**Solar walking sculpture: product brief**

**Who and why**
- A gallery of light and movement wants one solar-powered walking sculpture for its permanent collection. It rests while it gathers light, walks a little, and rests again.
- The gallery's technician will look after it for years.

**Volume and cost**
- One copy a year.
- Parts and bought-in work: below €1,500, with no tooling.

**Performance**
- Runs on light alone, indoors. Fire rules forbid lithium cells.
- Drive rating: 12 V, 1.2 W.
- Walks at least 1 m on one charge, then recharges within 2 hours in a bright, daylit gallery.
- Slower than 100 mm/s, so that visitors can follow each step.
- Stands safely wherever it happens to stop, without power.

**Size and mass**
- Fits a crate of 500 x 350 x 300 mm inside (length, width, height), with the legs in any position.
- At most 3.5 kg, so one person can carry it.

**Surroundings**
- Level, smooth floor; dry room air; some dust.
- The movement stays in view, also from the ends.

**Safety and care**
- If a leg is caught or it walks into a wall, the drive stops within a second.
- Staff can switch it off without reaching among moving parts.
- A damaged leg can be exchanged with hand tools, without cutting anything.

**Maker**
- A small exhibit workshop with wood and metal machines, sheet cutting, 3D printing, a spray booth and an electronics bench. Nearby job shops offer casting, moulding, machining, gear cutting, bending and plating.

# The design

**What a day in the gallery asks**

At the mass limit the sculpture weighs 3.5 x 9.81 = 34 N. Shared by six feet that is 6 N each; I allow 12 N for an uneven floor. The harder case is a caught leg, when the drive pushes until it is stopped. The drive has 1.2 W, so the real problem is walking without wasting work.

**A body that must not bob**

The simplest leg carries its foot round in a circle. With a 37 mm throw and two opposite phases, the body would rise 37 mm twice a turn. That takes 34 N x 0.037 m = 1.3 J each time, or 0.7 W at 17 turns a minute, and a small 1.2 W gearmotor gives about 0.5 W at its shaft. Separate actuators lose too: two in each of twelve legs would share 1.2 W among 24.

So each leg is a linkage that flattens the foot's path. One crank pin drives two links. The upper one, 80.5 mm between centres, rocks a lever at the hip; the lower one, 59 mm, pulls the foot. A thigh and a shin of 73 mm guide the foot from hip and rocker. The toe is at nearly the same height at crank angles of 270 and 0 degrees, and 14 mm higher at 180. I expect the stance to be flat within about 2 mm for half a turn, which is to be tested.

**Six pairs, two phases**

Two opposed legs share each throw, and neighbouring throws stand 180 degrees apart. At one quarter turn only the even pairs carry. With three pairs that would be a single pair: two feet, and a fall. With six, the even pairs stand at 120 mm on one side of the middle and at 60 and 180 mm on the other.

Six leg bays and one drive bay at 60 mm pitch make a frame 426 mm long, which suits a stock 433 x 206 mm panel. Between the crank webs there are 40 mm. Two legs, each 26 mm wide and set 2.8 mm to either side, take 35.1 mm with their pin heads.

**A crankshaft that links can cross**

The links sweep through the crank's centre line, so no straight shaft can run through a leg bay. Eccentric discs on a through shaft would need a radius of more than 37 + 4 = 41 mm, which leaves less than 18 mm of a 59 mm link for the ring's rim and the foot. A one-piece crank could not be threaded through closed bearings.

I build it up from 6 mm aluminium webs, 8 mm stainless journals and 6 mm stainless pins. One web serves everywhere, since turning it round gives the opposite throw. An M3 screw through web and journal fixes the phase. A second draws a slit shut on the plain pin, so the bearings can set the line before it is tightened. Eight bought 688 ball bearings keep friction low. The shoulders of the centre shaft locate the crankshaft while it is built up, with 0.3 mm of float; the end journals are then bonded in their bearings.

**Feet and rockers from flat sheet**

Feet and rockers need forks. Milling them from solid wood means several set-ups on each of 24 pieces, and the cost aim rules that out for one copy. Laser-cut plywood needs no tooling: three 6 mm and two 4 mm layers, glued over two 2 mm beech dowels, make a fork of any shape. Thighs and shins are two 6 mm layers in a 14 mm fork; the 4 mm crank links run in 6 mm forks. Each has 2 mm of side play.

Plywood varies: sheet sold as 6 mm may be 5.4 to 6.4 (EN 315). Both sheets are measured first, and slots, pins and spacers follow. Slots get 0.2 mm over the sheet.

**Pivots that come apart**

At stall the crank gives 0.81 N m, or 0.81 / 0.037 = 22 N square to the throw. Near the dead points the force in a link is higher, so I take 65 N, enough until link and throw come within 20 degrees of one line; closer in, the force on a caught leg is still to be worked out. On a 4 mm pin in a 4 mm link that is 65 / 16 = 4.1 MPa, against some 60 at which birch plywood crushes under a pin (Eurocode 5).

Each leg pivot but the hip is a turned steel pin, 26.5 mm under the head for a 26 mm stack. Its screw seats on the pin's end and cannot squeeze the fork. At the hips, each leg turns on a brass sleeve with two pressed-on acetal spacers, and one 3 mm stainless rod runs through a whole row of sleeves. Separate hip pins would each need fixing inside a narrow bay.

**Ribs that show the movement**

Eight U-shaped plywood ribs carry bearings and hip rods. The outer six have four windows round a cross, to keep the movement in view; the two beside the drive have the upper two only, because the screws that carry the motor, 24 mm to each side and 31.3 mm above the crank, would fall in the lower windows of one, and the other is the same piece. The upper windows begin at 46.5 + 11 = 57.5 mm. The motor's leads rise beside one of them, and loose they could hang through it into the rockers, whose pins pass 9 mm beyond the rib; a nylon clip, bolted to the rib's cross, keeps them back. A rocker reaches at most 46.5 + 50.5 + 6 = 103 mm above the crank, so the ribs end at 105 and the deck clears everything that moves. Three rails are halved into the ribs and tenoned into the ends.

**Motor beside the crank**

In the drive bay, a motor in line with the crank would break the shaft in two. The gearmotor (12 V, 38 rpm, 0.127 N m) sits above it in the middle bay. A 24-tooth brass pinion drives a 54-tooth acetal wheel, both turned and hobbed, at 31.3 mm centres. The crank gets 0.127 x 2.25 x 0.92 = 0.26 N m at 17 rpm. I estimate that walking asks 0.08 N m on average and 0.23 at most. Stall puts 0.39 / 0.0096 = 41 N on a tooth 4.5 mm wide. Its root sees 41 / (4.5 x 0.8 x 0.41) = 28 MPa, under half of acetal's yield of some 65.

**Waiting for light**

Driving the motor straight from the panel needs 0.1 A, a sixth of what it gives in full sun; a gallery seldom offers that. Lithium is barred, so supercapacitors of 1.25 F in all are charged to 11.7 V and drained to 7.8 V. That frees 1.25 x 3.9 = 4.9 C, or 49 s at the full 0.1 A.

The panel slopes 20.7 degrees on a pale plywood wedge, which leaves height at the back for the board and the switch. Panel, switch and motor leads have plugs of different widths, and none crosses a moving joint.

**Building it and changing a leg**

Legs are pinned together on the bench and joined in pairs on their crank pins. The frame grows outward from the drive bay, and the motor goes in while that bay is open. Its leads are clipped to the second rib before the legs beyond it go on. The pinch screws are tightened once the end ribs are on. Then come hip rods, deck and wedge.

To free a leg, turn its throw down and slacken two pinch screws. The crank pin slides out under the ribs, its top 34 mm below the crank axis, where the ribs end at 12. The hip rod draws out by its 6 mm overhang once its dab of glue is warmed.

**Check against the brief**

- Light only, no lithium; 12 V, 1.2 W: met.
- 1 m on a charge: to be tested. At full current and half speed, 49 s gives about 7 turns of an estimated 175 mm, or 1.2 m.
- Recharge in 2 hours: to be tested. It needs 4.9 C / 7,200 s = 0.7 mA plus the board's own draw. The first charge, from empty, takes longer.
- Below 100 mm/s: about 50 at rated motor speed; to be tested under light load.
- Crate, 500 x 350 x 300 mm: met, at 438 mm over the hip rods, about 302 over the legs and 255 high.
- Mass: met on estimate. I budget 2.5 kg, and a sum by groups comes nearer 2.8, of 3.5 allowed; to be weighed.
- Standing without power: to be tested. Only gearbox friction holds the pose; if it sinks, the drive needs a brake.
- Stop within a second: to be tested. The board cuts the drive above 0.1 A.
- Switch clear of moving parts: met, in the back wall above the deck.
- Movement in view: met from the sides and, for the three near pairs, from each end. The lower half of the two middle ribs, which the motor's screws keep closed, hides part of the rest: it needs smaller windows clear of the screws, or the gallery must agree to it.
- Leg exchange: met with hand tools and a hot iron for the rod's dab of glue, but drawing a hip rod loosens all six legs of that row.
- Years of care, some dust: not shown. Wear of pivots, gears and motor must be worked out from the gallery's daily walks, and a cleaning interval tested.
- Cost: not costed; parts and bought-in work must be summed against €1,500 before ordering. Sheet parts without tooling, one web for all throws, a stock panel and a single motor serve it.

Weak spots: the torque margin at changeover is thin (0.26 against an estimated 0.23 N m): before release the torque must be calculated over a full turn, and a smaller pinion fitted if it comes out higher. The frame is glued, so a broken rib is a workshop job. The legs are open to dust and to fingers. Since a link may push with 65 N or more, safety beside visitors is missed: the walking floor must get a fixed, clear wall all round before release, with a door that only staff can open, its height to be worked out from a child's reach over it to a leg that stands against it. It adds to the cost, and staff must turn the sculpture round, and switch it off and on, when it gets there. The model doesn't have this wall.

design.py (build123d, millimetres) builds the pieces and their assembly, and ends with product, the parts list, where each made piece names the folder of its shop programs. Its other words: bodies: what moves as one, the first standing still; joins: how the copies of a body hold; joints: a tree, each at 0 in the pose drawn; flexible: thin and springy; loops: pins that close a linkage; couples: gears, screws, belts and cables; cables: drawn only; order: each copy with the way it comes from, and how far; show: about six seconds of the product at work; yearly: how many are made in a year; spec: the ratings, loads, sizes and flows of such a product; drives: what moves each axis; balances: it walks, flies, swims or balances. Part 1 of 2:

FILE: design.py
"""Solar walking sculpture: twelve plywood legs on one crankshaft, under a tilted solar panel.

x runs along the crankshaft, the sculpture walks along y, and the panel slopes down toward the front (-y).
Flat pieces lie in XY from z = 0 upward; shafts run along z with their cross holes along y.
"""
import math
from collections import defaultdict

from build123d import *


# Sheet. Plywood sold as 6 and 4 is 5.4 to 6.4 and 3.5 to 4.3 thick (EN 315). All wooden pieces come out of one sheet of each: measure both
# and enter them here, to 0.1, before any piece is made. Every slot, mortise, shoulder, pin, spacer and shaft follows, and so does the laser's feed.
PLY, THIN_PLY = 6.0, 4.0  # the sheets in hand, as measured
SLOT_PLAY = 0.2  # glue room in slots and mortises, over the measured sheet

# Frame; heights count from the crank axis
BAYS, RIB_PITCH = 7, 60
LENGTH = BAYS * RIB_PITCH + PLY
BAY_WIDTH = RIB_PITCH - PLY
RIB_RADIUS, RIB_TOP, RIB_KEEL = 90, 105, 12
RIB_CENTRE = RIB_RADIUS - RIB_KEEL
RIB_RIM, CROSS_BAR, WINDOW_TOP, WINDOW_CORNER = 21.5, 22, 87, 2
RAIL_Y, RAIL_DEPTH = 84, 28
TENON_HEIGHT, TENON_DROP, TENON_LENGTH = 14, 4.5, 4
DECK_TAB_Y, DECK_TAB_WIDTH = 42, 20
PLANK_ANGLE, PLANK_RADIUS, PLANK_WIDTH, PLANK_TENON = 34, 82, 36, 20
HIP_Y, HIP_Z = 66.5, 46.5
ROD_D, ROD_HOLE, ROD_OVERHANG, ROD_CHAMFER = 3, 3.1, 6, 0.5  # hard-drawn wire; the overhang is the grip to draw it out by

# Linkage: O crank axis, A crank pin, B hip, C rocker top, D rocker tip, E knee, F and G outer and inner foot pivots
THROW = 37  # O to A
UPPER_LINK = 80.5  # A to C
LOWER_LINK = 59  # A to G
ROCKER_ARM, ROCKER_ANGLE = 50.5, 131  # B to C, and from there round to D
ROCKER_TIP = 25  # B to D
LEG_BAR = 73  # B to E (thigh) and D to F (shin)
FOOT_F, FOOT_G, FOOT_TOE = (-27, 0), (25, -1.5), (11.5, -44.5)  # from E

# Legs
PIVOT_D, PIVOT_HOLE, PIVOT_CHAMFER, SLEEVE_WALL = 4, 4.1, 0.2, 0.45  # steel pins and drawn brass tube, on which the waxed wood turns
PIVOT_HEAD_D, PIVOT_HEAD_HEIGHT, PIVOT_HEAD_RIM, PIVOT_HEAD_TOP_D, PIVOT_HEAD_DOME = 5.5, 1.5, 0.5, 3, 3
PIVOT_KEY, PIVOT_KEY_DEPTH, PIVOT_KEY_DRILLED = 2, 1.6, 2.2  # hexagon socket in the head, with chip room under it
PIVOT_SCREW_D, PIVOT_TAPPED, PIVOT_DRILLED = 2, 6.2, 7.5
PIVOT_PLAY = 0.5  # a pin is longer than the five layers by this, for their glue lines and the scatter within a sheet
DOWEL_D, DOWEL_HOLE, DOWEL_CHAMFER = 2, 2.05, 0.3  # flush with the cheeks and stained over
FOOT_DOWELS, ROCKER_DOWELS = [(-18.5, -10.5), (25, -10)], [(6, 12), (32, 5)]  # from E and from B
BAR_WIDTH, EYE_RADIUS, EYE_BLEND = 9, 7.5, 10
FORK_CLEAR = 1.2  # between a link's end and the core of its fork
FOOT_RADIUS, FOOT_RIM, FOOT_BAND = 5, 3.5, 10
FOOT_WINDOW_CORNERS = (5, 2, 2)  # under F, at the toe, under G
ROCKER_RADIUS, ROCKER_SLOT = 6, 6
THIGH_FOLD, UPPER_LINK_FOLD = 20, 24  # the forks let thigh and upper link fold this close to foot and rocker, a little closer than they come
CORE_WIDTH = PLY + 2 * THIN_PLY  # the fork for a thigh or shin, which is two thick layers wide
assert 0.5 < CORE_WIDTH - 2 * PLY < 2.7, "with this pair of sheets the forks bind or rattle: take another thin sheet"
LEG_WIDTH = CORE_WIDTH + 2 * PLY
PIVOT_LENGTH = LEG_WIDTH + PIVOT_PLAY  # under the head

# Crankshaft
WEB_RADIUS, WEB_THICKNESS, WEB_GAP = 10, 6, 1
WEB_SPAN = BAY_WIDTH - 2 * (WEB_GAP + WEB_THICKNESS)
WEB_HEEL, WEB_CORNER, WEB_WINDOW, WEB_WINDOW_X, WEB_WINDOW_CORNER = 7.5, 4, (21, 12), 17, 3
WEB_SLIT, WEB_SCREW_D, WEB_SCREW_HOLE, PINCH_X = 2, 3, 3.2, THROW - 6
JOURNAL_D = 8
CRANK_PIN_D, CRANK_PIN_HOLE = 6, 6.2
CRANK_PIN_LENGTH = WEB_SPAN + 2 * WEB_THICKNESS
BORE_PLAY = 0.02  # in the bore of a bearing or web, taken off the journal
SHAFT_CHAMFER = 0.5
END_BORE, END_BORE_DEPTH = 5, 4
SHOULDER_D, SHOULDER_FLOAT = 10, 0.3  # the float lets the middle ribs close on the planks' shoulders
LINK_GAP = 0.8  # four links share a crank pin, with a shim ring in each gap
LOWER_LINK_X, UPPER_LINK_X = LINK_GAP / 2, THIN_PLY + 1.5 * LINK_GAP  # their inner faces, from the bay's middle
STAGGER = THIN_PLY / 2 + LINK_GAP  # the two legs of a pair stand this far to each side of the bay's middle, so that both links clear their forks
CRANK_SPACER_D, HIP_SPACER_D, HIP_SPACER_BORE, SPACER_PLAY = 10, 7, 3.9, 0.3  # the hip spacers are pressed on their sleeve
CRANK_SPACER = WEB_SPAN / 2 - UPPER_LINK_X - THIN_PLY - SPACER_PLAY
HIP_SLEEVE, HIP_RESERVE = BAY_WIDTH - 1, 2  # the sleeve stands this far out of the short spacer, as room to set the leg's play
LONG_HIP_SPACER = (HIP_SLEEVE - LEG_WIDTH) / 2 + STAGGER - SPACER_PLAY
SHORT_HIP_SPACER = LONG_HIP_SPACER - 2 * STAGGER - HIP_RESERVE
BEARING_D, BEARING_WIDTH, BEARING_SEAT = 16, 5, 16.05  # seat for ball bearing 688, bonded
BEARING_SPLIT, SHIELD_D, SHIELD_DEPTH = 10.6, 14, 0.3
JOURNAL_LENGTH = RIB_PITCH - WEB_SPAN
END_JOURNAL_LENGTH = WEB_THICKNESS + WEB_GAP + PLY
SHOULDER_LENGTH = RIB_PITCH + PLY - 2 * BEARING_WIDTH - SHOULDER_FLOAT
CENTRE_SHAFT_LENGTH = RIB_PITCH + JOURNAL_LENGTH

# Drive in the middle bay
MODULE, PINION_TEETH, WHEEL_TEETH, BACKLASH, GEAR_WIDTH = 0.8, 24, 54, 0.08, 4.5
RATIO = WHEEL_TEETH / PINION_TEETH
MESH_ROOM = 0.1  # on the centre distance, for the scatter of the holes that place the motor
MOTOR_Z = MODULE * (PINION_TEETH + WHEEL_TEETH) / 2 + MESH_ROOM
PINION_HUB_D, PINION_HUB_LENGTH, WHEEL_HUB_D, WHEEL_HUB_LENGTH, HUB_CHAMFER = 12, 5, 20, 9, 0.3
PINION_SCREW = (3, 4)  # set screw: thread, length
WHEEL_PIN_D, WHEEL_PIN_WALL, WHEEL_PIN_SLOT = 3, 0.6, 0.36  # spring pin ISO 8752
MOTOR_D, GEARBOX_LENGTH, CAN_LENGTH, MOTOR_BOSS_D, MOTOR_BOSS_LENGTH = 27.2, 19.6, 20, 8, 2
MOTOR_SHAFT_D, MOTOR_SHAFT_FLAT, MOTOR_SHAFT_LENGTH, MOTOR_FLAT_LENGTH = 4, 1.5, 13, 10.5
MOTOR_HOLES, MOTOR_THREAD_DEPTH, MOTOR_END_BOSS, MOTOR_LEAD_DROP = 20, 4, (6, 0.5), 5
MOTOR_TORQUE, MOTOR_STALL, MOTOR_RPM, GEAR_EFFICIENCY = 0.127, 0.39, 38, 0.92
PLATE_LENGTH, PLATE_WIDTH, PLATE_THICKNESS, PLATE_CORNER, PLATE_BOSS_HOLE = 62, 16, 3, 4, 8.1
PLATE_STANDOFF, PLATE_BOLTS = 8, [(-24, MOTOR_Z), (24, MOTOR_Z)]
PINION_HOLE = 14  # the pinion's hub runs in this hole of the rib
RIB_CLIP = (-5, 69)  # y and height where a clip on the second rib's cross keeps the motor's leads off the legs beyond
CLEAR_M3, COUNTERSINK_M3, CLEAR_M4 = 3.4, 6.8, 4.5
MOTOR_FACE = -BAY_WIDTH / 2 + PLATE_STANDOFF + PLATE_THICKNESS
GEAR_FACE = MOTOR_FACE - PLATE_THICKNESS - 0.5  # the gears' side toward the motor

# Wedge; heights count from the top of the ribs
WEDGE_FRONT, WEDGE_BACK = 8, 76
TILT = math.degrees(math.atan2(WEDGE_BACK - WEDGE_FRONT, 2 * RIB_RADIUS))
DECK_LENGTH = LENGTH - 2 * THIN_PLY - 0.8
GUSSET_X, GUSSET_TENON, GUSSET_TENON_Z = 1.5 * RIB_PITCH, 24, 40
CLEAT_WIDTH, CLEAT_HEIGHT, CLEAT_FRONT, CLEAT_MITRE = 18, 12, -78, 60  # its front end is mitred to pass under the panel
CLEAT_X = LENGTH / 2 - THIN_PLY - CLEAT_WIDTH / 2
CLEAT_SCREW_Y, CLEAT_PILOT, CLEAT_PILOT_DEPTH, WOOD_HEAD = (-56, 56), 2, 9, 6  # a driver passes between the legs
BRAD_Y, BRAD_Z = (-76, 0, 76), THIN_PLY - 1  # three brads along the foot of each cheek
BRAD_SKEW = 25  # they rise past the deck into the glued cleat, through pilots of 0.8 that are drilled by hand
LEAD_HOLE, LEAD_HOLE_D = (20, -26), 10  # passes the motor's plug
DECK_CLIP_Y, GUSSET_CLIP = -12, (40, 36)  # where clips hold the leads of motor, panel and switch
DECK_VENTS = [(-173, 32), (-120, 46), (120, 46), (173, 32)]  # x and width, to each side of the middle rail
DECK_VENT_Y, DECK_VENT_LENGTH, BOARD_VENT_WIDTH, VENT_CORNER = 42, 72, 44, 4  # air rises through the deck, also under the board
GUSSET_VENTS = [((-22, 18), 16), ((10, 24), 26), ((66, 35), 34)]  # centre and diameter
WALL_VENT, WALL_VENT_Z = (44, 12), 62  # and leaves high in the back wall

# Solar panel
PANEL_LENGTH, PANEL_WIDTH, PANEL_THICKNESS, PANEL_CORNER = 433, 206, 2.5, 15
CELL_COLUMNS, CELL_PITCH, CELL_GAP, CELL_HEIGHT, ROW_GAP, CELL_DEPTH = 17, 22.1, 1.2, 83, 4, 0.3
BUSBAR_OFFSET, BUSBAR_WIDTH, END_RIBBON = 21, 1.3, 5.5
PANEL_HOLE_X, PANEL_HOLE_D = 210, 5.5
KEYHOLE_X, KEYHOLE_HEAD_Y, KEYHOLE_NECK_Y, KEYHOLE_HEAD_D, KEYHOLE_NECK_D = 206.5, 76.5, 67, 8, 5
JUNCTION_BOX, JUNCTION_Y = (40, 24, 10), 66

# Board and plugs on the deck, and the switch in the back wall
BOARD_LENGTH, BOARD_WIDTH, BOARD_THICKNESS, BOARD_CORNER, BOARD_Y = 116, 64, 1.6, 3, 45
BOARD_HOLES, BOARD_HOLE_D, BOARD_STANDOFF = (107, 55), 3.2, 10
# JST XH. Each lead has a housing of its own width and uses its two outer poles; the panel, the only live one, has the widest, which enters no other socket.
SOCKETS = {"J1": (49, -12), "J2": (-49, -12), "J3": (LEAD_HOLE[0], -25)}  # panel, switch, motor
POLES, POLE_PITCH = {"J1": 4, "J2": 3, "J3": 2}, 2.5
HOUSINGS = {"J1": ("Panel socket", "Panel plug"), "J2": ("Switch socket", "Switch plug"), "J3": ("Socket", "Plug")}
SOCKET_SIZE, PLUG_SIZE = (4.9, 5.75, 7), (3.2, 4.1, 7.8)  # length beyond the span of the poles, width, height
SOCKET_OFFSET, SOCKET_FLOOR, KEY_SLOT, KEY_RIB, PLUG_CAVITY = -0.5, 2, 1, 0.8, (1.9, 1.9, 2)
PLUG_GRIP = 0.04  # the plug's oversize in its socket
CABLE_D, WIRE_D, MOTOR_WIRE_D = 3.5, 1.2, 1  # round PVC cable with two cores of 24 AWG, one such core, and the motor's 26 AWG
COIL_AT, COIL_RADIUS, COIL_PITCH, COIL_QUARTERS = (58, -22), 22, 4, 6  # the slack of the wedge's cables lies coiled on the deck
SWITCH_AT, SWITCH_HOLE = (-70, 40), 6.2  # x and height in the wedge; toggle switch with an M6 x 0.75 bush
SWITCH_D, SWITCH_BUSH, SWITCH_CASE, SWITCH_LEVER, SWITCH_TIP, SWITCH_TILT = 6, 9, (13.2, 7.9, 9.7), 10.5, 3, 12.5
SWITCH_PIVOT, SWITCH_NUT, SWITCH_TERMINALS, SWITCH_TERMINAL = 6.9, (8, 2), (-4.7, 0), (0.8, 2, 4.2)

# Standard parts
M2_PITCH, M3_PITCH, NUT_FLATS = 0.4, 0.5, 5.5
PIVOT_WASHER = (5, 0.6)  # captive on its screw (ISO 10644): outside, thickness
BRAD_D, BRAD_LENGTH, BRAD_HEAD_D = 1, 15, 1.5
SHIM_RING = (12, 0.5)  # outside, thickness
CLIP_WASHER, CLIP_NUT = (4.3, 9, 0.8), (4, 7, 3.2)  # bore or thread, outside, height
CLIP_D, CLIP_WIDTH, CLIP_BAND, CLIP_BEND, CLIP_GAP, CLIP_HOLE, CLIP_REACH, CLIP_END = 3, 10, 1.2, 1, 0.2, 4.4, 9.5, 14.5  # nylon P-clip
CLIP_CENTRE = CLIP_BAND + CLIP_D / 2
PIVOT_SCREW, WEB_SCREW, RIB_SCREW, PLATE_SCREW, MOTOR_SCREW, DECK_SCREW, BOARD_SCREW, CLEAT_SCREW, CLIP_SCREW, RIB_CLIP_SCREW = 6, 16, 10, 6, 6, 8, 6, 12, 12, 16

UP = (Align.CENTER, Align.CENTER, Align.MIN)
DOWN = (Align.CENTER, Align.CENTER, Align.MAX)


# ---------------------------------------------------------------- linkage

def polar(radius, angle):
    return Vector(radius, 0).rotate(Axis.Z, angle)


def heading(start, end):
    return math.degrees(math.atan2(end.Y - start.Y, end.X - start.X))


def meet(p, from_p, q, from_q):
    """The point at these distances from p and q, left of the way from p to q."""
    span = (q - p).length
    return p + polar(from_p, heading(p, q) + math.degrees(math.acos((from_p**2 + span**2 - from_q**2) / (2 * from_p * span))))


def leg_pose(crank_angle):
    """The pivots and the toe's centre of a front leg, as (y, z) from the crank axis."""
    a, b = polar(THROW, crank_angle), Vector(-HIP_Y, HIP_Z)
    c = meet(b, ROCKER_ARM, a, UPPER_LINK)
    d = b + polar(ROCKER_TIP, heading(b, c) + ROCKER_ANGLE)

    def with_thigh(angle):
        e = b + polar(LEG_BAR, angle)
        f = meet(e, -FOOT_F[0], d, LEG_BAR)
        g, toe = (e + Vector(point).rotate(Axis.Z, heading(f, e)) for point in (FOOT_G, FOOT_TOE))
        return {"A": a, "B": b, "C": c, "D": d, "E": e, "F": f, "G": g, "toe": toe}

    def lower_link_misfit(angle):
        return (with_thigh(angle)["G"] - a).length - LOWER_LINK

    thigh = heading(b, meet(a, LOWER_LINK + 0.9 * FOOT_G[0], b, LEG_BAR))
    for _ in range(12):
        misfit = lower_link_misfit(thigh)
        thigh -= misfit * 0.001 / (lower_link_misfit(thigh + 0.001) - misfit)
    return with_thigh(thigh)


DRAWN_IN, REACHING = leg_pose(0), leg_pose(180)
CRANK_Z = FOOT_RADIUS - DRAWN_IN["toe"].Y  # the legs that are drawn in stand on the floor
DECK_Z = CRANK_Z + RIB_TOP
RIB_X = [(k - BAYS / 2) * RIB_PITCH for k in range(BAYS + 1)]
LEG_BAY_X = [(k - BAYS // 2) * RIB_PITCH for k in range(BAYS) if k != BAYS // 2]
ROCKER_C, ROCKER_D = Vector(ROCKER_ARM, 0), polar(ROCKER_TIP, ROCKER_ANGLE)
FORK_DEPTH = BAR_WIDTH / 2 + FORK_CLEAR


def keep_left(point, angle):
    """A plane for split: it keeps what lies left of the line through point at this angle."""
    return Plane(origin=point, z_dir=polar(1, angle + 90))


# ---------------------------------------------------------------- frame

def rib_outline(radius, top):
    with BuildSketch() as outline:
        with BuildLine():
            Polyline((-radius, RIB_CENTRE), (-radius, top), (radius, top), (radius, RIB_CENTRE))
            ThreePointArc((radius, RIB_CENTRE), (0, RIB_CENTRE - radius), (-radius, RIB_CENTRE))
        make_face()
    return outline.sketch


def rib_windows():
    """Four windows round a cross."""
    inside = rib_outline(RIB_RADIUS - RIB_RIM, WINDOW_TOP)
    with BuildSketch() as windows:
        add(inside)
        with Locations((0, HIP_Z)):
            Rectangle(2 * RIB_RADIUS, CROSS_BAR, mode=Mode.SUBTRACT)
            Rectangle(CROSS_BAR, 2 * RIB_RADIUS, mode=Mode.SUBTRACT)
        fillet([v for v in windows.vertices() if abs(v.Y - RIB_CENTRE) > 0.01], WINDOW_CORNER)
    return windows.sketch


def rib_blank():
    """What all ribs share: the U, the bearing seat and the holes for the hip rods."""
    outside = rib_outline(RIB_RADIUS, RIB_TOP)
    with BuildSketch() as blank:
        add(outside)
        Circle(BEARING_SEAT / 2, mode=Mode.SUBTRACT)
        with Locations((-HIP_Y, HIP_Z), (HIP_Y, HIP_Z)):
            Circle(ROD_HOLE / 2, mode=Mode.SUBTRACT)
    return blank.sketch


def halved_rib_blank():
    """A rib between two bays: slots from the top take the three rails, two tabs enter the deck."""
    blank = rib_blank()
    with BuildSketch() as halved:
        add(blank)
        with Locations(*[(y, RIB_TOP) for y in (-RAIL_Y, 0, RAIL_Y)]):
            Rectangle(PLY + SLOT_PLAY, RAIL_DEPTH, mode=Mode.SUBTRACT)
        with Locations((-DECK_TAB_Y, RIB_TOP), (DECK_TAB_Y, RIB_TOP)):
            Rectangle(DECK_TAB_WIDTH, 2 * (THIN_PLY - 0.5))
    return halved.sketch


def make_end_rib():
    blank, windows = rib_blank(), rib_windows()
    with BuildPart() as rib:
        with BuildSketch():
            add(blank)
            add(windows, mode=Mode.SUBTRACT)
            with Locations(*[(y, RIB_TOP - TENON_DROP - TENON_HEIGHT / 2) for y in (-RAIL_Y, 0, RAIL_Y)]):
                Rectangle(PLY + SLOT_PLAY, TENON_HEIGHT + SLOT_PLAY, mode=Mode.SUBTRACT)
        extrude(amount=PLY)
    return rib.part


def make_inner_rib():
    blank, windows = halved_rib_blank(), rib_windows()
    with BuildPart() as rib:
        with BuildSketch():
            add(blank)
            add(windows, mode=Mode.SUBTRACT)
        extrude(amount=PLY)
    return rib.part


def plank_places():
    return [Pos(Vector(0, RIB_CENTRE) + polar(PLANK_RADIUS, angle - 90)) * Rot(0, 0, angle) for angle in (-PLANK_ANGLE, PLANK_ANGLE)]


def make_middle_rib():
    """The two ribs of the drive bay have the upper windows only: below, screws carry the motor. The clip's hole is used in the second."""
    blank, upper_windows = halved_rib_blank(), rib_windows().faces().sort_by(Axis.Y)[-2:]
    with BuildPart() as rib:
        with BuildSketch():
            add(blank)
            add(upper_windows, mode=Mode.SUBTRACT)
            with Locations((-RIB_CLIP[0] - CLIP_REACH, RIB_CLIP[1])):
                Circle(CLEAR_M4 / 2, mode=Mode.SUBTRACT)
            with Locations(*plank_places()):
                Rectangle(PLANK_TENON + SLOT_PLAY, PLY + SLOT_PLAY, mode=Mode.SUBTRACT)
            with Locations((0, MOTOR_Z)):
                Circle(PINION_HOLE / 2, mode=Mode.SUBTRACT)  # room for the pinion's hub or the motor's leads
        extrude(amount=PLY)
        with Locations(*[Location((*at, 0), (180, 0, 0)) for at in PLATE_BOLTS]):
            CounterSinkHole(CLEAR_M3 / 2, COUNTERSINK_M3 / 2, counter_sink_angle=90)  # a crank web sweeps over the heads
    return rib.part


def make_rail():
    shoulder = LENGTH - 2 * PLY
    with BuildPart() as rail:
        with BuildSketch():
            with Locations((0, -RAIL_DEPTH / 2)):
                Rectangle(shoulder, RAIL_DEPTH)
            with Locations((0, -TENON_DROP - TENON_HEIGHT / 2)):
                Rectangle(shoulder + 2 * TENON_LENGTH, TENON_HEIGHT)
            with Locations(*[(x, -RAIL_DEPTH) for x in RIB_X[1:-1]]):
                Rectangle(PLY + SLOT_PLAY, RAIL_DEPTH, mode=Mode.SUBTRACT)
        extrude(amount=PLY)
    return rail.part


def make_belly_plank():
    with BuildPart() as plank:
        with BuildSketch():
            Rectangle(BAY_WIDTH, PLANK_WIDTH)
            Rectangle(BAY_WIDTH + 2 * (PLY - 0.5), PLANK_TENON)
        extrude(amount=PLY)
    return plank.part


def make_hip_rod():
    with BuildPart() as rod:
        Cylinder(ROD_D / 2, LENGTH + ROD_OVERHANG, align=UP)
        chamfer(rod.edges().filter_by(GeomType.CIRCLE), ROD_CHAMFER)
    return rod.part


# ---------------------------------------------------------------- legs

def foot_blank():
    """A triangle with round corners and a window; its lowest corner is the toe. Two dowels line up the five layers."""
    corners = (FOOT_F, FOOT_TOE, FOOT_G)
    with BuildSketch() as window:
        Polygon(*corners, align=None)
        offset(amount=FOOT_RADIUS - FOOT_RIM, kind=Kind.INTERSECTION)
        split(bisect_by=keep_left((0, -FOOT_BAND), heading(Vector(FOOT_G), Vector(FOOT_F))))
        for corner, radius in zip(window.vertices().sort_by(Axis.X), FOOT_WINDOW_CORNERS):
            fillet(window.vertices().sort_by_distance(corner)[0], radius)
    with BuildSketch() as blank:
        Polygon(*corners, align=None)
        offset(amount=FOOT_RADIUS)
        add(window.sketch, mode=Mode.SUBTRACT)
        with Locations(*FOOT_DOWELS):
            Circle(DOWEL_HOLE / 2, mode=Mode.SUBTRACT)
    return blank.sketch


def make_foot_cheek():
    blank = foot_blank()
    with BuildPart() as cheek:
        with BuildSketch():
            add(blank)
            with Locations(FOOT_F, (0, 0), FOOT_G):
                Circle(PIVOT_HOLE / 2, mode=Mode.SUBTRACT)
        extrude(amount=PLY)
    return cheek.part


def foot_fork_line():
    along = heading(Vector(FOOT_G), Vector(FOOT_F))
    return keep_left(Vector(FOOT_F) + polar(FORK_DEPTH, along + 90), along)


def make_foot_core():
    """The middle layer stops under the pivots, and leaves room for all three links."""
    blank = foot_blank()
    with BuildPart() as core:
        with BuildSketch():
            add(blank)
            split(bisect_by=foot_fork_line())
        extrude(amount=PLY)
    return core.part


def make_foot_filler():
    """Leaves a wide fork for shin and thigh, and rises at G to a narrow one for the lower link."""
    blank = foot_blank()
    with BuildSketch() as ear:
        add(blank)
        split(bisect_by=keep_left(polar(FORK_DEPTH, THIGH_FOLD - 90), THIGH_FOLD + 180))
    with BuildPart() as filler:
        with BuildSketch():
            add(blank)
            split(bisect_by=foot_fork_line())
            add(ear.sketch)
            with Locations(FOOT_G):
                Circle(PIVOT_HOLE / 2, mode=Mode.SUBTRACT)
        extrude(amount=THIN_PLY)
    return filler.part


def rocker_blank():
    with BuildSketch() as blank:
        Polygon((0, 0), ROCKER_C, ROCKER_D, align=None)
        offset(amount=ROCKER_RADIUS)
        with Locations(*ROCKER_DOWELS):
            Circle(DOWEL_HOLE / 2, mode=Mode.SUBTRACT)
    return blank.sketch


def make_rocker_cheek():
    blank = rocker_blank()
    with BuildPart() as cheek:
        with BuildSketch():
            add(blank)
            with Locations((0, 0), ROCKER_C, ROCKER_D):
                Circle(PIVOT_HOLE / 2, mode=Mode.SUBTRACT)
        extrude(amount=PLY)
    return cheek.part


def rocker_inner_blank():
    """An inner layer leaves a fork for thigh and shin, which shows as a slot at the rocker's tip."""
    blank, top_edge = rocker_blank(), heading(ROCKER_D, ROCKER_C)
    with BuildSketch() as inner:
        add(blank)
        split(bisect_by=keep_left(polar(FORK_DEPTH, ROCKER_ANGLE - 90), ROCKER_ANGLE - 180))
        split(bisect_by=keep_left(ROCKER_D + polar(ROCKER_SLOT, top_edge), top_edge - 90))
    return inner.sketch


def make_rocker_filler():
    blank = rocker_inner_blank()
    with BuildPart() as filler:
        with BuildSketch():
            add(blank)
            with Locations(ROCKER_C):
                Circle(PIVOT_HOLE / 2, mode=Mode.SUBTRACT)
        extrude(amount=THIN_PLY)
    return filler.part


def make_rocker_core():
    """This layer also leaves a fork for the upper link"""
    blank, top_edge = rocker_inner_blank(), heading(ROCKER_D, ROCKER_C)
    with BuildPart() as core:
        with BuildSketch():
            add(blank)
            split(bisect_by=keep_left(ROCKER_C + polar(FORK_DEPTH, UPPER_LINK_FOLD + 90), UPPER_LINK_FOLD))
            split(bisect_by=keep_left(ROCKER_C - polar(ROCKER_SLOT, top_edge), top_edge + 90))
        extrude(amount=PLY)
    return core.part


def make_leg_bar():
    """Two of these, glued face to face with waxed pins through their eyes, make a thigh or a shin."""
    with BuildPart() as bar:
        with BuildSketch():
            SlotCenterPoint((LEG_BAR / 2, 0), (0, 0), BAR_WIDTH)
            with Locations((0, 0), (LEG_BAR, 0)):
                Circle(PIVOT_HOLE / 2, mode=Mode.SUBTRACT)
        extrude(amount=PLY)
    return bar.part


def crank_link(length):
    with BuildPart() as link:
        with BuildSketch() as outline:
            SlotCenterPoint((length / 2, 0), (0, 0), BAR_WIDTH)
            Circle(EYE_RADIUS)
            fillet([v for v in outline.vertices() if 0 < v.X < EYE_RADIUS and abs(v.Y) > 1], EYE_BLEND)
            Circle(CRANK_PIN_HOLE / 2, mode=Mode.SUBTRACT)
            with Locations((length, 0)):
                Circle(PIVOT_HOLE / 2, mode=Mode.SUBTRACT)
        extrude(amount=THIN_PLY)
    return link.part


def make_upper_link():
    return crank_link(UPPER_LINK)


def make_lower_link():
    return crank_link(LOWER_LINK)


def make_leg_dowel():
    return chamfered_bar(DOWEL_D, LEG_WIDTH, DOWEL_CHAMFER)


def make_pivot_pin():
    """A binding post with a button head, on which a key holds it while its one screw is tightened or undone. It is tapped at z = 0"""
    top, core = PIVOT_LENGTH + PIVOT_HEAD_HEIGHT, PIVOT_SCREW_D - M2_PITCH
    rim, crown = (PIVOT_HEAD_D / 2, PIVOT_LENGTH + PIVOT_HEAD_RIM), (PIVOT_HEAD_TOP_D / 2, top)
    with BuildPart() as pin:
        with BuildSketch(Plane.XZ):
            with BuildLine():
                Polyline(crown, (0, top), (0, 0), (PIVOT_D / 2, 0), (PIVOT_D / 2, PIVOT_LENGTH), (PIVOT_HEAD_D / 2, PIVOT_LENGTH), rim)
                RadiusArc(rim, crown, -PIVOT_HEAD_DOME)
            make_face()
        revolve(axis=Axis.Z)
        chamfer(pin.edges().group_by(Axis.Z)[0], PIVOT_CHAMFER)
        with Locations(Rot(180, 0, 0)):
            Hole(PIVOT_SCREW_D / 2, PIVOT_TAPPED)
        for end, d, depth in ((Rot(180, 0, 0), core, PIVOT_DRILLED), (Pos(0, 0, top), PIVOT_KEY, PIVOT_KEY_DRILLED)):
            with Locations(end):
                Hole(d / 2, depth)
                with Locations((0, 0, -depth)):
                    Cone(0, d / 2, drill_point(d), align=DOWN, mode=Mode.SUBTRACT)
        with BuildSketch(Plane.XY.offset(top)):
            RegularPolygon(PIVOT_KEY / 2, 6, major_radius=False)
        extrude(amount=-PIVOT_KEY_DEPTH, mode=Mode.SUBTRACT)
    return pin.part


def make_hip_sleeve():
    """Keeps rocker and thigh together off the frame, and leads the hip rod from rib to rib."""
    bar = chamfered_bar(PIVOT_D, HIP_SLEEVE, PIVOT_CHAMFER)
    with BuildPart() as sleeve:
        add(bar)
        Hole(PIVOT_D / 2 - SLEEVE_WALL)
    return sleeve.part


# ---------------------------------------------------------------- crankshaft

def crank_web_blank():
    with BuildPart() as blank:
        with BuildSketch() as outline:
            with Locations((-WEB_HEEL, 0)):
                Rectangle(WEB_HEEL + THROW, 2 * WEB_RADIUS, align=(Align.MIN, Align.CENTER))
            fillet(outline.vertices().group_by(Axis.X)[0], WEB_CORNER)
            with Locations((THROW, 0)):
                Circle(WEB_RADIUS)
            with Locations((WEB_WINDOW_X, 0)):
                RectangleRounded(*WEB_WINDOW, WEB_WINDOW_CORNER, mode=Mode.SUBTRACT)
        extrude(amount=WEB_THICKNESS)
    return blank.part


def make_crank_web():
    """One screw passes through the journal and fixes phase and place; the other draws the slit shut on the crank pin, at whatever angle and
    length the bearings ask. Both enter from -y. Aluminium, painted like the wood"""
    blank = crank_web_blank()
    with BuildPart() as web:
        add(blank)
        for x, bore in ((0, JOURNAL_D), (THROW, CRANK_PIN_D)):
            with Locations((x, 0, WEB_THICKNESS)):
                CounterSinkHole(bore / 2, bore / 2 + HUB_CHAMFER, counter_sink_angle=90)
        with Locations((WEB_WINDOW_X, 0)):
            Box(THROW - WEB_WINDOW_X, WEB_SLIT, WEB_THICKNESS, align=(Align.MIN, Align.CENTER, Align.MIN), mode=Mode.SUBTRACT)
        with Locations(Location((0, -WEB_RADIUS, WEB_THICKNESS / 2), (90, 0, 0))):
            Hole(WEB_SCREW_HOLE / 2)
            with Locations((PINCH_X, 0)):
                Hole(WEB_SCREW_HOLE / 2, WEB_RADIUS)
                Hole(WEB_SCREW_D / 2)
    return web.part


def chamfered_bar(diameter, length, lead_in):
    with BuildPart() as bar:
        Cylinder(diameter / 2, length, align=UP)
        chamfer(bar.edges().filter_by(GeomType.CIRCLE), lead_in)
    return bar.part


def drill_point(diameter):
    return diameter / 2 / math.tan(math.radians(59))


def web_seats(length, ends=2):
    """Where the webs' screws cross a journal."""
    return [WEB_THICKNESS / 2, length - WEB_THICKNESS / 2][:ends]


def tapped_journal(length, ends=2):
    """The tapped holes of its two ends lie in one plane, so that a web which is turned round gives the opposite throw."""
    bar = chamfered_bar(JOURNAL_D - BORE_PLAY, length, SHAFT_CHAMFER)
    with BuildPart() as journal:
        add(bar)
        with Locations(*[Location((0, 0, z), (90, 0, 0)) for z in web_seats(length, ends)]):
            Hole(WEB_SCREW_D / 2)
    return journal.part


def make_crank_pin():
    """With its throw turned down and two screws slackened, it slides out under the ribs and frees the links."""
    return chamfered_bar(CRANK_PIN_D, CRANK_PIN_LENGTH, SHAFT_CHAMFER)


def make_journal():
    return tapped_journal(JOURNAL_LENGTH)


def make_end_journal():
    shaft = tapped_journal(END_JOURNAL_LENGTH, ends=1)
    with BuildPart() as journal:
        add(shaft)
        with Locations((0, 0, END_JOURNAL_LENGTH)):
            Hole(END_BORE / 2, END_BORE_DEPTH)
        with Locations((0, 0, END_JOURNAL_LENGTH - END_BORE_DEPTH)):
            Cone(0, END_BORE / 2, drill_point(END_BORE), align=DOWN, mode=Mode.SUBTRACT)
    return journal.part


WHEEL_PIN_AT = CENTRE_SHAFT_LENGTH / 2 + GEAR_FACE + WHEEL_HUB_LENGTH / 2


def make_centre_shaft():
    """Its shoulders stand between the two middle bearings and locate the whole crankshaft"""
    shaft = tapped_journal(CENTRE_SHAFT_LENGTH)
    with BuildPart() as centre:
        with Locations((0, 0, CENTRE_SHAFT_LENGTH / 2)):
            Cylinder(SHOULDER_D / 2, SHOULDER_LENGTH)
        chamfer(centre.edges().filter_by(GeomType.CIRCLE), HUB_CHAMFER)
        add(shaft)
        with Locations(Location((0, 0, WHEEL_PIN_AT), (-90, 0, 0))):
            Cylinder(WHEEL_PIN_D / 2, 2 * SHOULDER_D, mode=Mode.SUBTRACT)
    return centre.part


def make_crank_spacer():
    return ring(CRANK_PIN_HOLE, CRANK_SPACER_D, CRANK_SPACER)


def make_long_hip_spacer():
    return ring(HIP_SPACER_BORE, HIP_SPACER_D, LONG_HIP_SPACER)


def make_short_hip_spacer():
    return ring(HIP_SPACER_BORE, HIP_SPACER_D, SHORT_HIP_SPACER)


# ---------------------------------------------------------------- drive

def gear_outline(teeth):
    """Involute teeth of 20 degrees, the first of them on +x."""
    pitch = MODULE * teeth / 2
    base, tip, root = pitch * math.cos(math.radians(20)), pitch + MODULE, pitch - 1.25 * MODULE

    def involute(radius):
        pressure = math.acos(min(base / radius, 1))
        return math.tan(pressure) - pressure

    def half_tooth(radius):
        return math.degrees((math.pi * MODULE / 2 - BACKLASH) / (2 * pitch) + involute(pitch) - involute(radius))

    radii = [root + (tip - root) * k / 4 for k in range(5)]
    with BuildSketch() as outline:
        with BuildLine():
            for k in range(teeth):
                middle, step = 360 * k / teeth, 360 / teeth
                rising = [polar(r, middle - half_tooth(r)) for r in radii]
                falling = [polar(r, middle + half_tooth(r)) for r in reversed(radii)]
                Spline(*rising)
                ThreePointArc(rising[-1], polar(tip, middle), falling[0])
                Spline(*falling)
                ThreePointArc(falling[-1], polar(root, middle + step / 2), polar(root, middle + step - half_tooth(root)))
        make_face()
    return outline.sketch


def gear(teeth, bore, hub_d, hub_length, cross_d, through):
    """Teeth from z = 0 and the hub above them, with a cross hole from +y to the bore or right through."""
    outline = gear_outline(teeth)
    with BuildPart() as wheel:
        with Locations((0, 0, GEAR_WIDTH)):
            Cylinder(hub_d / 2, hub_length, align=UP)
        chamfer(wheel.edges().group_by(Axis.Z)[-1], HUB_CHAMFER)
        extrude(outline, amount=GEAR_WIDTH, dir=(0, 0, 1))
        Hole(bore / 2)
        chamfer(wheel.edges().filter_by(GeomType.CIRCLE).filter_by(lambda e: abs(e.radius - bore / 2) < 0.01), HUB_CHAMFER)
        with Locations(Location((0, 0, GEAR_WIDTH + hub_length / 2), (-90, 0, 0))):
            Cylinder(cross_d / 2, 2 * hub_d, align=Align.CENTER if through else UP, mode=Mode.SUBTRACT)
    return wheel.part


def make_pinion():
    return gear(PINION_TEETH, MOTOR_SHAFT_D, PINION_HUB_D, PINION_HUB_LENGTH, PINION_SCREW[0], through=False)


def make_wheel():
    return gear(WHEEL_TEETH, SHOULDER_D, WHEEL_HUB_D, WHEEL_HUB_LENGTH, WHEEL_PIN_D, through=True)


MOTOR_SCREWS = [(-MOTOR_HOLES / 2, MOTOR_Z), (MOTOR_HOLES / 2, MOTOR_Z)]


def make_motor_plate():
    """Countersunk screws centre it on its standoffs, which sets the mesh. Plate and motor can leave the finished frame between hip rod and rail."""
    with BuildPart() as plate:
        with BuildSketch():
            with Locations((0, MOTOR_Z)):
                RectangleRounded(PLATE_LENGTH, PLATE_WIDTH, PLATE_CORNER)
                Circle(PLATE_BOSS_HOLE / 2, mode=Mode.SUBTRACT)  # pilot for the motor's boss
        extrude(amount=PLATE_THICKNESS)
        with Locations(*[Location((*at, 0), (180, 0, 0)) for at in MOTOR_SCREWS], *[Pos(*at, PLATE_THICKNESS) for at in PLATE_BOLTS]):
            CounterSinkHole(CLEAR_M3 / 2, COUNTERSINK_M3 / 2, counter_sink_angle=90)
    return plate.part


def make_gear_motor():
    """The mounting face is z = 0, the body lies below it; two flying leads leave its far end."""
    with BuildPart() as motor:
        for start, length in ((0, GEARBOX_LENGTH), (-GEARBOX_LENGTH, CAN_LENGTH)):
            with Locations((0, 0, start)):
                Cylinder(MOTOR_D / 2, length, align=DOWN)
            chamfer(motor.edges().group_by(Axis.Z)[0], 0.5)
        Cylinder(MOTOR_BOSS_D / 2, MOTOR_BOSS_LENGTH, align=UP)
        with Locations((0, 0, MOTOR_BOSS_LENGTH)):
            Cylinder(MOTOR_SHAFT_D / 2 + 0.02, MOTOR_BOSS_LENGTH + 8, align=DOWN, mode=Mode.SUBTRACT)
        with GridLocations(MOTOR_HOLES, 0, 2, 1):
            Cylinder(1.5, MOTOR_THREAD_DEPTH, align=DOWN, mode=Mode.SUBTRACT)
        with Locations((0, 0, -GEARBOX_LENGTH - CAN_LENGTH)):
            Cylinder(MOTOR_END_BOSS[0] / 2, MOTOR_END_BOSS[1], align=DOWN)
    return motor.part


def make_motor_shaft():
    with BuildPart() as shaft:
        with Locations((0, 0, -7.9)):
            Cylinder((MOTOR_SHAFT_D - BORE_PLAY) / 2, MOTOR_SHAFT_LENGTH + 7.9, align=UP)
        chamfer(shaft.edges().group_by(Axis.Z)[-1], 0.3)
        with Locations((0, MOTOR_SHAFT_FLAT, MOTOR_SHAFT_LENGTH)):
            Box(MOTOR_SHAFT_D, 1, MOTOR_FLAT_LENGTH, align=(Align.CENTER, Align.MIN, Align.MAX), mode=Mode.SUBTRACT)
    return shaft.part


# ---------------------------------------------------------------- wedge

BOARD_POSTS = [(sx * BOARD_HOLES[0] / 2, BOARD_Y + sy * BOARD_HOLES[1] / 2) for sx in (-1, 1) for sy in (-1, 1)]
CLEAT_SCREWS = [(sx * CLEAT_X, y) for sx in (-1, 1) for y in CLEAT_SCREW_Y]


def make_deck():
    with BuildPart() as deck:
        with BuildSketch():
            Rectangle(DECK_LENGTH, 2 * RIB_RADIUS)
            with Locations(*[(x, y) for x in RIB_X[1:-1] for y in (-DECK_TAB_Y, DECK_TAB_Y)]):
                Rectangle(PLY + SLOT_PLAY, DECK_TAB_WIDTH + SLOT_PLAY, mode=Mode.SUBTRACT)
            with Locations(LEAD_HOLE):
                Circle(LEAD_HOLE_D / 2, mode=Mode.SUBTRACT)
            with Locations((LEAD_HOLE[0] - CLIP_REACH, DECK_CLIP_Y)):
                Circle(CLEAR_M4 / 2, mode=Mode.SUBTRACT)
            for x, width in DECK_VENTS:
                with Locations((x, -DECK_VENT_Y), (x, DECK_VENT_Y)):
                    RectangleRounded(width, DECK_VENT_LENGTH, VENT_CORNER, mode=Mode.SUBTRACT)
            with Locations((0, DECK_VENT_Y)):
                RectangleRounded(BOARD_VENT_WIDTH, DECK_VENT_LENGTH, VENT_CORNER, mode=Mode.SUBTRACT)
        extrude(amount=THIN_PLY)
        for places, head in ((BOARD_POSTS, COUNTERSINK_M3), (CLEAT_SCREWS, WOOD_HEAD)):
            with Locations(*[Location((*at, 0), (180, 0, 0)) for at in places]):
                CounterSinkHole(CLEAR_M3 / 2, head / 2, counter_sink_angle=90)
    return deck.part


def wedge_outline(bottom):
    return [(-RIB_RADIUS, bottom), (RIB_RADIUS, bottom), (RIB_RADIUS, WEDGE_BACK), (-RIB_RADIUS, WEDGE_FRONT)]


def make_wedge_cheek():
    with BuildPart() as cheek:
        with BuildSketch():
            Polygon(*wedge_outline(0), align=None)
        extrude(amount=THIN_PLY)
    return cheek.part


def make_gusset():
    """Carries the panel between the cheeks"""
    with BuildPart() as gusset:
        with BuildSketch():
            Polygon(*wedge_outline(THIN_PLY), align=None)
            with Locations((RIB_RADIUS, GUSSET_TENON_Z)):
                Rectangle(2 * THIN_PLY, GUSSET_TENON)
            with Locations((GUSSET_CLIP[0], GUSSET_CLIP[1] - CLIP_REACH)):
                Circle(CLEAR_M4 / 2, mode=Mode.SUBTRACT)
            for centre, diameter in GUSSET_VENTS:
                with Locations(centre):
                    Circle(diameter / 2, mode=Mode.SUBTRACT)
        extrude(amount=THIN_PLY)
    return gusset.part


def make_back_wall():
    with BuildPart() as wall:
        with BuildSketch():
            Rectangle(LENGTH, WEDGE_BACK, align=(Align.CENTER, Align.MIN))
            with Locations((-GUSSET_X, GUSSET_TENON_Z), (GUSSET_X, GUSSET_TENON_Z)):
                Rectangle(THIN_PLY + SLOT_PLAY, GUSSET_TENON + SLOT_PLAY, mode=Mode.SUBTRACT)
            with Locations((0, WALL_VENT_Z)):
                with GridLocations(RIB_PITCH, 0, BAYS, 1):
                    RectangleRounded(*WALL_VENT, VENT_CORNER, mode=Mode.SUBTRACT)
            with Locations(SWITCH_AT):
                Circle(SWITCH_HOLE / 2, mode=Mode.SUBTRACT)
        extrude(amount=THIN_PLY)
    return wall.part


def make_cleat():
    """Takes the screws that hold the wedge on the deck"""
    point, run = drill_point(CLEAT_PILOT), CLEAT_HEIGHT / 2 * math.tan(math.radians(CLEAT_MITRE))
    with BuildPart() as cleat:
        with BuildSketch(Plane.YZ):
            Polygon((CLEAT_FRONT - run, 0), (RIB_RADIUS, 0), (RIB_RADIUS, CLEAT_HEIGHT), (CLEAT_FRONT + run, CLEAT_HEIGHT), align=None)
        extrude(amount=CLEAT_WIDTH / 2, both=True)
        with Locations(*[(0, y) for y in CLEAT_SCREW_Y]):
            Cylinder(CLEAT_PILOT / 2, CLEAT_PILOT_DEPTH - point, align=UP, mode=Mode.SUBTRACT)
            with Locations((0, 0, CLEAT_PILOT_DEPTH - point)):
                Cone(CLEAT_PILOT / 2, 0, point, align=UP, mode=Mode.SUBTRACT)
    return cleat.part


# ---------------------------------------------------------------- solar panel, a bought laminate

def cell_field():
    """The white backing round the cells, and the end ribbons above and below them."""
    half_x, half_y = (CELL_COLUMNS * CELL_PITCH + CELL_GAP) / 2, CELL_HEIGHT + ROW_GAP / 2 + END_RIBBON
    with BuildSketch() as field:
        Rectangle(2 * half_x, 2 * half_y)
        chamfer(field.vertices(), END_RIBBON)
    return field.sketch


def cell_faces():
    with BuildSketch() as cells:
        with GridLocations(CELL_PITCH, CELL_HEIGHT + ROW_GAP, CELL_COLUMNS, 2):
            Rectangle(CELL_PITCH - CELL_GAP, CELL_HEIGHT)
        with GridLocations(0, CELL_HEIGHT + ROW_GAP, 1, 2):
            with GridLocations(0, 2 * BUSBAR_OFFSET, 1, 2):
                Rectangle(PANEL_LENGTH, BUSBAR_WIDTH, mode=Mode.SUBTRACT)
    return cells.sketch


def make_panel_laminate():
    field = cell_field()
    with BuildPart() as panel:
        with BuildSketch():
            RectangleRounded(PANEL_LENGTH, PANEL_WIDTH, PANEL_CORNER)
            with GridLocations(2 * PANEL_HOLE_X, 0, 2, 1):
                Circle(PANEL_HOLE_D / 2, mode=Mode.SUBTRACT)
            with GridLocations(2 * KEYHOLE_X, 2 * KEYHOLE_HEAD_Y, 2, 2):
                Circle(KEYHOLE_HEAD_D / 2, mode=Mode.SUBTRACT)
            with GridLocations(2 * KEYHOLE_X, KEYHOLE_HEAD_Y + KEYHOLE_NECK_Y, 2, 2):
                SlotCenterToCenter(KEYHOLE_HEAD_Y - KEYHOLE_NECK_Y, KEYHOLE_NECK_D, rotation=90, mode=Mode.SUBTRACT)
        extrude(amount=PANEL_THICKNESS)
        with BuildSketch(Plane.XY.offset(PANEL_THICKNESS)):
            add(field)
        extrude(amount=-CELL_DEPTH, mode=Mode.SUBTRACT)
        with Locations((0, JUNCTION_Y, 0)):
            Box(*JUNCTION_BOX, align=DOWN)
    return panel.part


def make_panel_cells():
    faces = cell_faces()
    with BuildPart() as cells:
        with BuildSketch(Plane.XY.offset(PANEL_THICKNESS)):
            add(faces)
        extrude(amount=-CELL_DEPTH)
    return cells.part


def make_panel_ribbons():
    field, faces = cell_field(), cell_faces()
    with BuildPart() as ribbons:
        with BuildSketch(Plane.XY.offset(PANEL_THICKNESS)):
            add(field)
            add(faces, mode=Mode.SUBTRACT)
        extrude(amount=-CELL_DEPTH)
    return ribbons.part


# ---------------------------------------------------------------- board, plugs and switch

def make_board():
    with BuildPart() as board:
        with BuildSketch():
            RectangleRounded(BOARD_LENGTH, BOARD_WIDTH, BOARD_CORNER)
            with GridLocations(*BOARD_HOLES, 2, 2):
                Circle(BOARD_HOLE_D / 2, mode=Mode.SUBTRACT)
        extrude(amount=BOARD_THICKNESS)
    return board.part


def pole_span(reference):
    return (POLES[reference] - 1) * POLE_PITCH

def make_socket(reference):
    """JST XH, upright; the two slots in its wall take the ribs of a plug with as many poles, and no other."""
    span = pole_span(reference)
    with BuildPart() as socket:
        with Locations((0, SOCKET_OFFSET, 0)):
            Box(span + SOCKET_SIZE[0], *SOCKET_SIZE[1:], align=UP)
            with Locations((0, 0, SOCKET_FLOOR)):
                Box(span + PLUG_SIZE[0], *PLUG_SIZE[1:], align=UP, mode=Mode.SUBTRACT)
                with GridLocations(span, 0, 2, 1):
                    Box(KEY_SLOT, SOCKET_SIZE[1], PLUG_SIZE[2], align=(Align.CENTER, Align.MIN, Align.MIN), mode=Mode.SUBTRACT)
    return socket.part


def make_plug(reference):
    """JST XHP, as it sits in its socket, with a rib at each outer pole."""
    span = pole_span(reference)
    with BuildPart() as plug:
        with Locations((0, SOCKET_OFFSET, SOCKET_FLOOR)):
            Box(span + PLUG_SIZE[0] + PLUG_GRIP, PLUG_SIZE[1] + PLUG_GRIP, PLUG_SIZE[2], align=UP)
            with GridLocations(span, 0, 2, 1):
                Box(KEY_RIB, SOCKET_SIZE[1] / 2, PLUG_SIZE[2], align=(Align.CENTER, Align.MIN, Align.MIN))
        with Locations((0, 0, SOCKET_FLOOR + PLUG_SIZE[2])):
            with GridLocations(POLE_PITCH, 0, POLES[reference], 1):
                Box(*PLUG_CAVITY, align=DOWN, mode=Mode.SUBTRACT)
    return plug.part


def make_switch_bush():
    with BuildPart() as bush:
        Box(*SWITCH_CASE[:2], 0.6, align=DOWN)
        Cylinder(SWITCH_D / 2, SWITCH_BUSH, align=UP)
        chamfer(bush.edges().group_by(Axis.Z)[-1], 0.4)
        with Locations((0, 0, SWITCH_PIVOT - 0.4 * SWITCH_D)):
            Cylinder(0.36 * SWITCH_D + 0.05, SWITCH_BUSH, align=UP, mode=Mode.SUBTRACT)
    return bush.part


def make_switch_case():
    length, width, depth = SWITCH_CASE
    with BuildPart() as case:
        with Locations((0, 0, -0.6)):
            Box(length - 0.4, width - 0.4, depth - 0.6, align=DOWN)
        chamfer(case.edges().group_by(Axis.Z)[0], 0.5)
    return case.part


def make_switch_lever():
    reach = SWITCH_BUSH - SWITCH_PIVOT + SWITCH_LEVER - SWITCH_TIP / 2
    with BuildPart() as lever:
        with Locations(Location((0, 0, SWITCH_PIVOT), (0, -SWITCH_TILT, 0))):
            Sphere(0.36 * SWITCH_D)
            Cone(0.17 * SWITCH_D, SWITCH_TIP / 2, reach, align=UP)
            with Locations((0, 0, reach)):
                Sphere(SWITCH_TIP / 2)
    return lever.part


def make_switch_terminals():
    with BuildPart() as terminals:
        with Locations(*[(x, 0, -SWITCH_CASE[2]) for x in SWITCH_TERMINALS]):
            Box(*SWITCH_TERMINAL, align=DOWN)
    return terminals.part


# ---------------------------------------------------------------- standard parts

def ring(bore, outside, length):
    with BuildPart() as part:
        Cylinder(outside / 2, length, align=UP)
        Hole(bore / 2)
    return part.part


def make_bearing_outer_ring():
    """With its shields, which lie a little below its faces."""
    with BuildPart() as outer:
        Cylinder(BEARING_D / 2, BEARING_WIDTH, align=UP)
        Hole(BEARING_SPLIT / 2 + 0.05)
        with Locations((0, 0, 0), (0, 0, BEARING_WIDTH)):
            Cylinder(SHIELD_D / 2, 2 * SHIELD_DEPTH, mode=Mode.SUBTRACT)
    return outer.part


def hexagon_nut(thread, flats, height):
    with BuildPart() as nut:
        Cylinder(0.58 * flats, height, align=UP)
        chamfer(nut.edges().filter_by(GeomType.CIRCLE), 0.34)
        with BuildSketch():
            RegularPolygon(flats / 2, 6, major_radius=False)
        extrude(amount=height, mode=Mode.INTERSECT)
        Hole(thread / 2)
    return nut.part


def make_standoff(length):
    with BuildPart() as standoff:
        Cylinder(0.59 * NUT_FLATS, length, align=UP)
        chamfer(standoff.edges().filter_by(GeomType.CIRCLE), 0.08 * NUT_FLATS)
        with BuildSketch():
            RegularPolygon(NUT_FLATS / 2, 6, major_radius=False, rotation=30)
        extrude(amount=length, mode=Mode.INTERSECT)
        Hole(1.5)
    return standoff.part


def make_wheel_pin():
    """As it sits in its hole: from z = 0 downward, the slot toward -y."""
    with BuildPart() as pin:
        Cylinder(WHEEL_PIN_D / 2, WHEEL_HUB_D, align=DOWN)
        chamfer(pin.edges().filter_by(GeomType.CIRCLE), WHEEL_PIN_WALL, WHEEL_PIN_WALL / 2)
        Hole(WHEEL_PIN_D / 2 - WHEEL_PIN_WALL)
        Box(WHEEL_PIN_SLOT, WHEEL_PIN_D, WHEEL_HUB_D, align=(Align.CENTER, Align.MAX, Align.MAX), mode=Mode.SUBTRACT)
    return pin.part


def make_lead_clip():
    """It lies on z = 0, the lead runs along y, and the screw stands toward +x."""
    loop, bend, upper = (CLIP_D + CLIP_BAND) / 2, CLIP_BEND + CLIP_BAND / 2, 1.5 * CLIP_BAND + CLIP_GAP
    fall = math.degrees(math.asin((CLIP_CENTRE - upper - bend) / (loop + bend)))
    bend_x = polar(loop + bend, fall).X
    with BuildPart() as clip:
        with BuildLine(Plane.XZ) as path:
            Line((CLIP_END, CLIP_BAND / 2), (0, CLIP_BAND / 2))
            CenterArc((0, CLIP_CENTRE), loop, -90, -270 - fall)
            CenterArc((bend_x, upper + bend), bend, 180 - fall, 90 + fall)
            Line((bend_x, upper), (CLIP_END, upper))
        with BuildSketch(Plane((CLIP_END, 0, CLIP_BAND / 2), x_dir=(0, 1, 0), z_dir=(-1, 0, 0))):
            Rectangle(CLIP_WIDTH, CLIP_BAND)
        sweep(path=path.line)
        with Locations((CLIP_REACH, 0)):
            Hole(CLIP_HOLE / 2)
        fillet(clip.edges().filter_by(Axis.Z).group_by(Axis.X)[-1], 0.4 * CLIP_WIDTH)
    return clip.part


def screw(profile, key=0.0, key_depth=0.0, recess=2.8):
    """A screw from its half section (radius, z), with a hexagon socket or else a cross recess."""
    top = profile[0][1]
    with BuildPart() as part:
        with BuildSketch(Plane.XZ):
            Polygon((0, profile[-1][1]), *reversed(profile), (0, top), align=None)
        revolve(axis=Axis.Z)
        with BuildSketch(Plane.XY.offset(top)):
            if key:
                RegularPolygon(key / 2, 6, major_radius=False)
            else:
                Rectangle(recess, recess / 4)
                Rectangle(recess / 4, recess)
        extrude(amount=-(key_depth or 1.2), mode=Mode.SUBTRACT)
    return part.part


def m3_shank(length):
    return [(1.5, 0.36 - length), (1.15, -length)]


def make_pivot_screw():
    """An M2 pan head with its captive washer, whose underside is z = 0."""
    outside, washer = PIVOT_WASHER
    head, tip = [(1.2, washer + 1.6), (1.75, washer + 1.2), (2, washer + 0.7), (2, washer)], washer - PIVOT_SCREW
    return screw([*head, (outside / 2, washer), (outside / 2, 0), (PIVOT_SCREW_D / 2, 0), (PIVOT_SCREW_D / 2, tip + 0.24), (0.75, tip)], recess=2)


def make_cap_screw(length):
    return screw([(2.5, 3), (2.75, 2.7), (2.75, 0), (1.5, 0), *m3_shank(length)], 2.5, 1.65)


def make_clip_screw(length):
    return screw([(1.55, 2.2), (2.7, 1.65), (3.45, 0.88), (3.8, 0.33), (3.8, 0), (2, 0), (2, 0.48 - length), (1.55, -length)], 2.5, 1.3)


def make_countersunk_screw(length):
    return screw([(3.36, 0), (1.5, -1.86), *m3_shank(length)], 2, 1.3)


def make_pan_screw(length):
    return screw([(1.6, 2.4), (2.5, 1.8), (2.8, 1.08), (2.8, 0), (1.5, 0), *m3_shank(length)])


def make_wood_screw(length):
    return screw([(3, 0), (1.5, -1.5), (1.5, 3.6 - length), (0.1, -length)])


def make_brad():
    """Its lost head is driven flush with z = 0."""
    with BuildPart() as brad:
        with BuildSketch(Plane.XZ):
            Polygon((0, -BRAD_LENGTH), (0.05, -BRAD_LENGTH), (BRAD_D / 2, 1.6 - BRAD_LENGTH), (BRAD_D / 2, -1.1), (BRAD_HEAD_D / 2, -0.5), (BRAD_HEAD_D / 2, 0), (0, 0),
                    align=None)
        revolve(axis=Axis.Z)
    return brad.part


def make_set_screw(thread, length):
    return screw([(thread / 2, 0), (thread / 2, 0.12 * thread - length), (0.385 * thread, -length)], thread / 2, thread / 2)


# ---------------------------------------------------------------- where each copy goes

PLACES, BODIES = defaultdict(list), defaultdict(list, frame=[])
JOINS, JOINTS, LOOPS, ORDER = [], [], [], []
X, Y, Z = Vector(1, 0, 0), Vector(0, 1, 0), Vector(0, 0, 1)
TURNED = Rot(0, 0, 180)
FLIPPED = Rot(0, 180, 0)


def put(piece, place, body="frame"):
    """Books a copy of a piece on a body, and gives its name."""
    PLACES[piece].append(place)
    BODIES[body].append(name := f"{piece}-{len(PLACES[piece])}")
    return name


def across(x, at=(0, 0), angle=0):
    """A place in a plane square to the crankshaft: the piece's z runs along +x, and at is (y, z) from the crank axis."""
    at = Vector(at)
    return Plane((x, at.X, CRANK_Z + at.Y), x_dir=Y, z_dir=X).location * Rot(0, 0, angle)


def step(copies, way=None, travel=20):
    copies = [copies] if isinstance(copies, str) else list(copies)
    return {"put": copies, "from": list(way), "travel": travel} if way else {"put": copies}


def group(name, steps):
    ORDER.append({"group": name, "steps": steps})
    return "@" + name


def glue(first, *others):
    JOINS.extend([first, other, "glue"] for other in others)
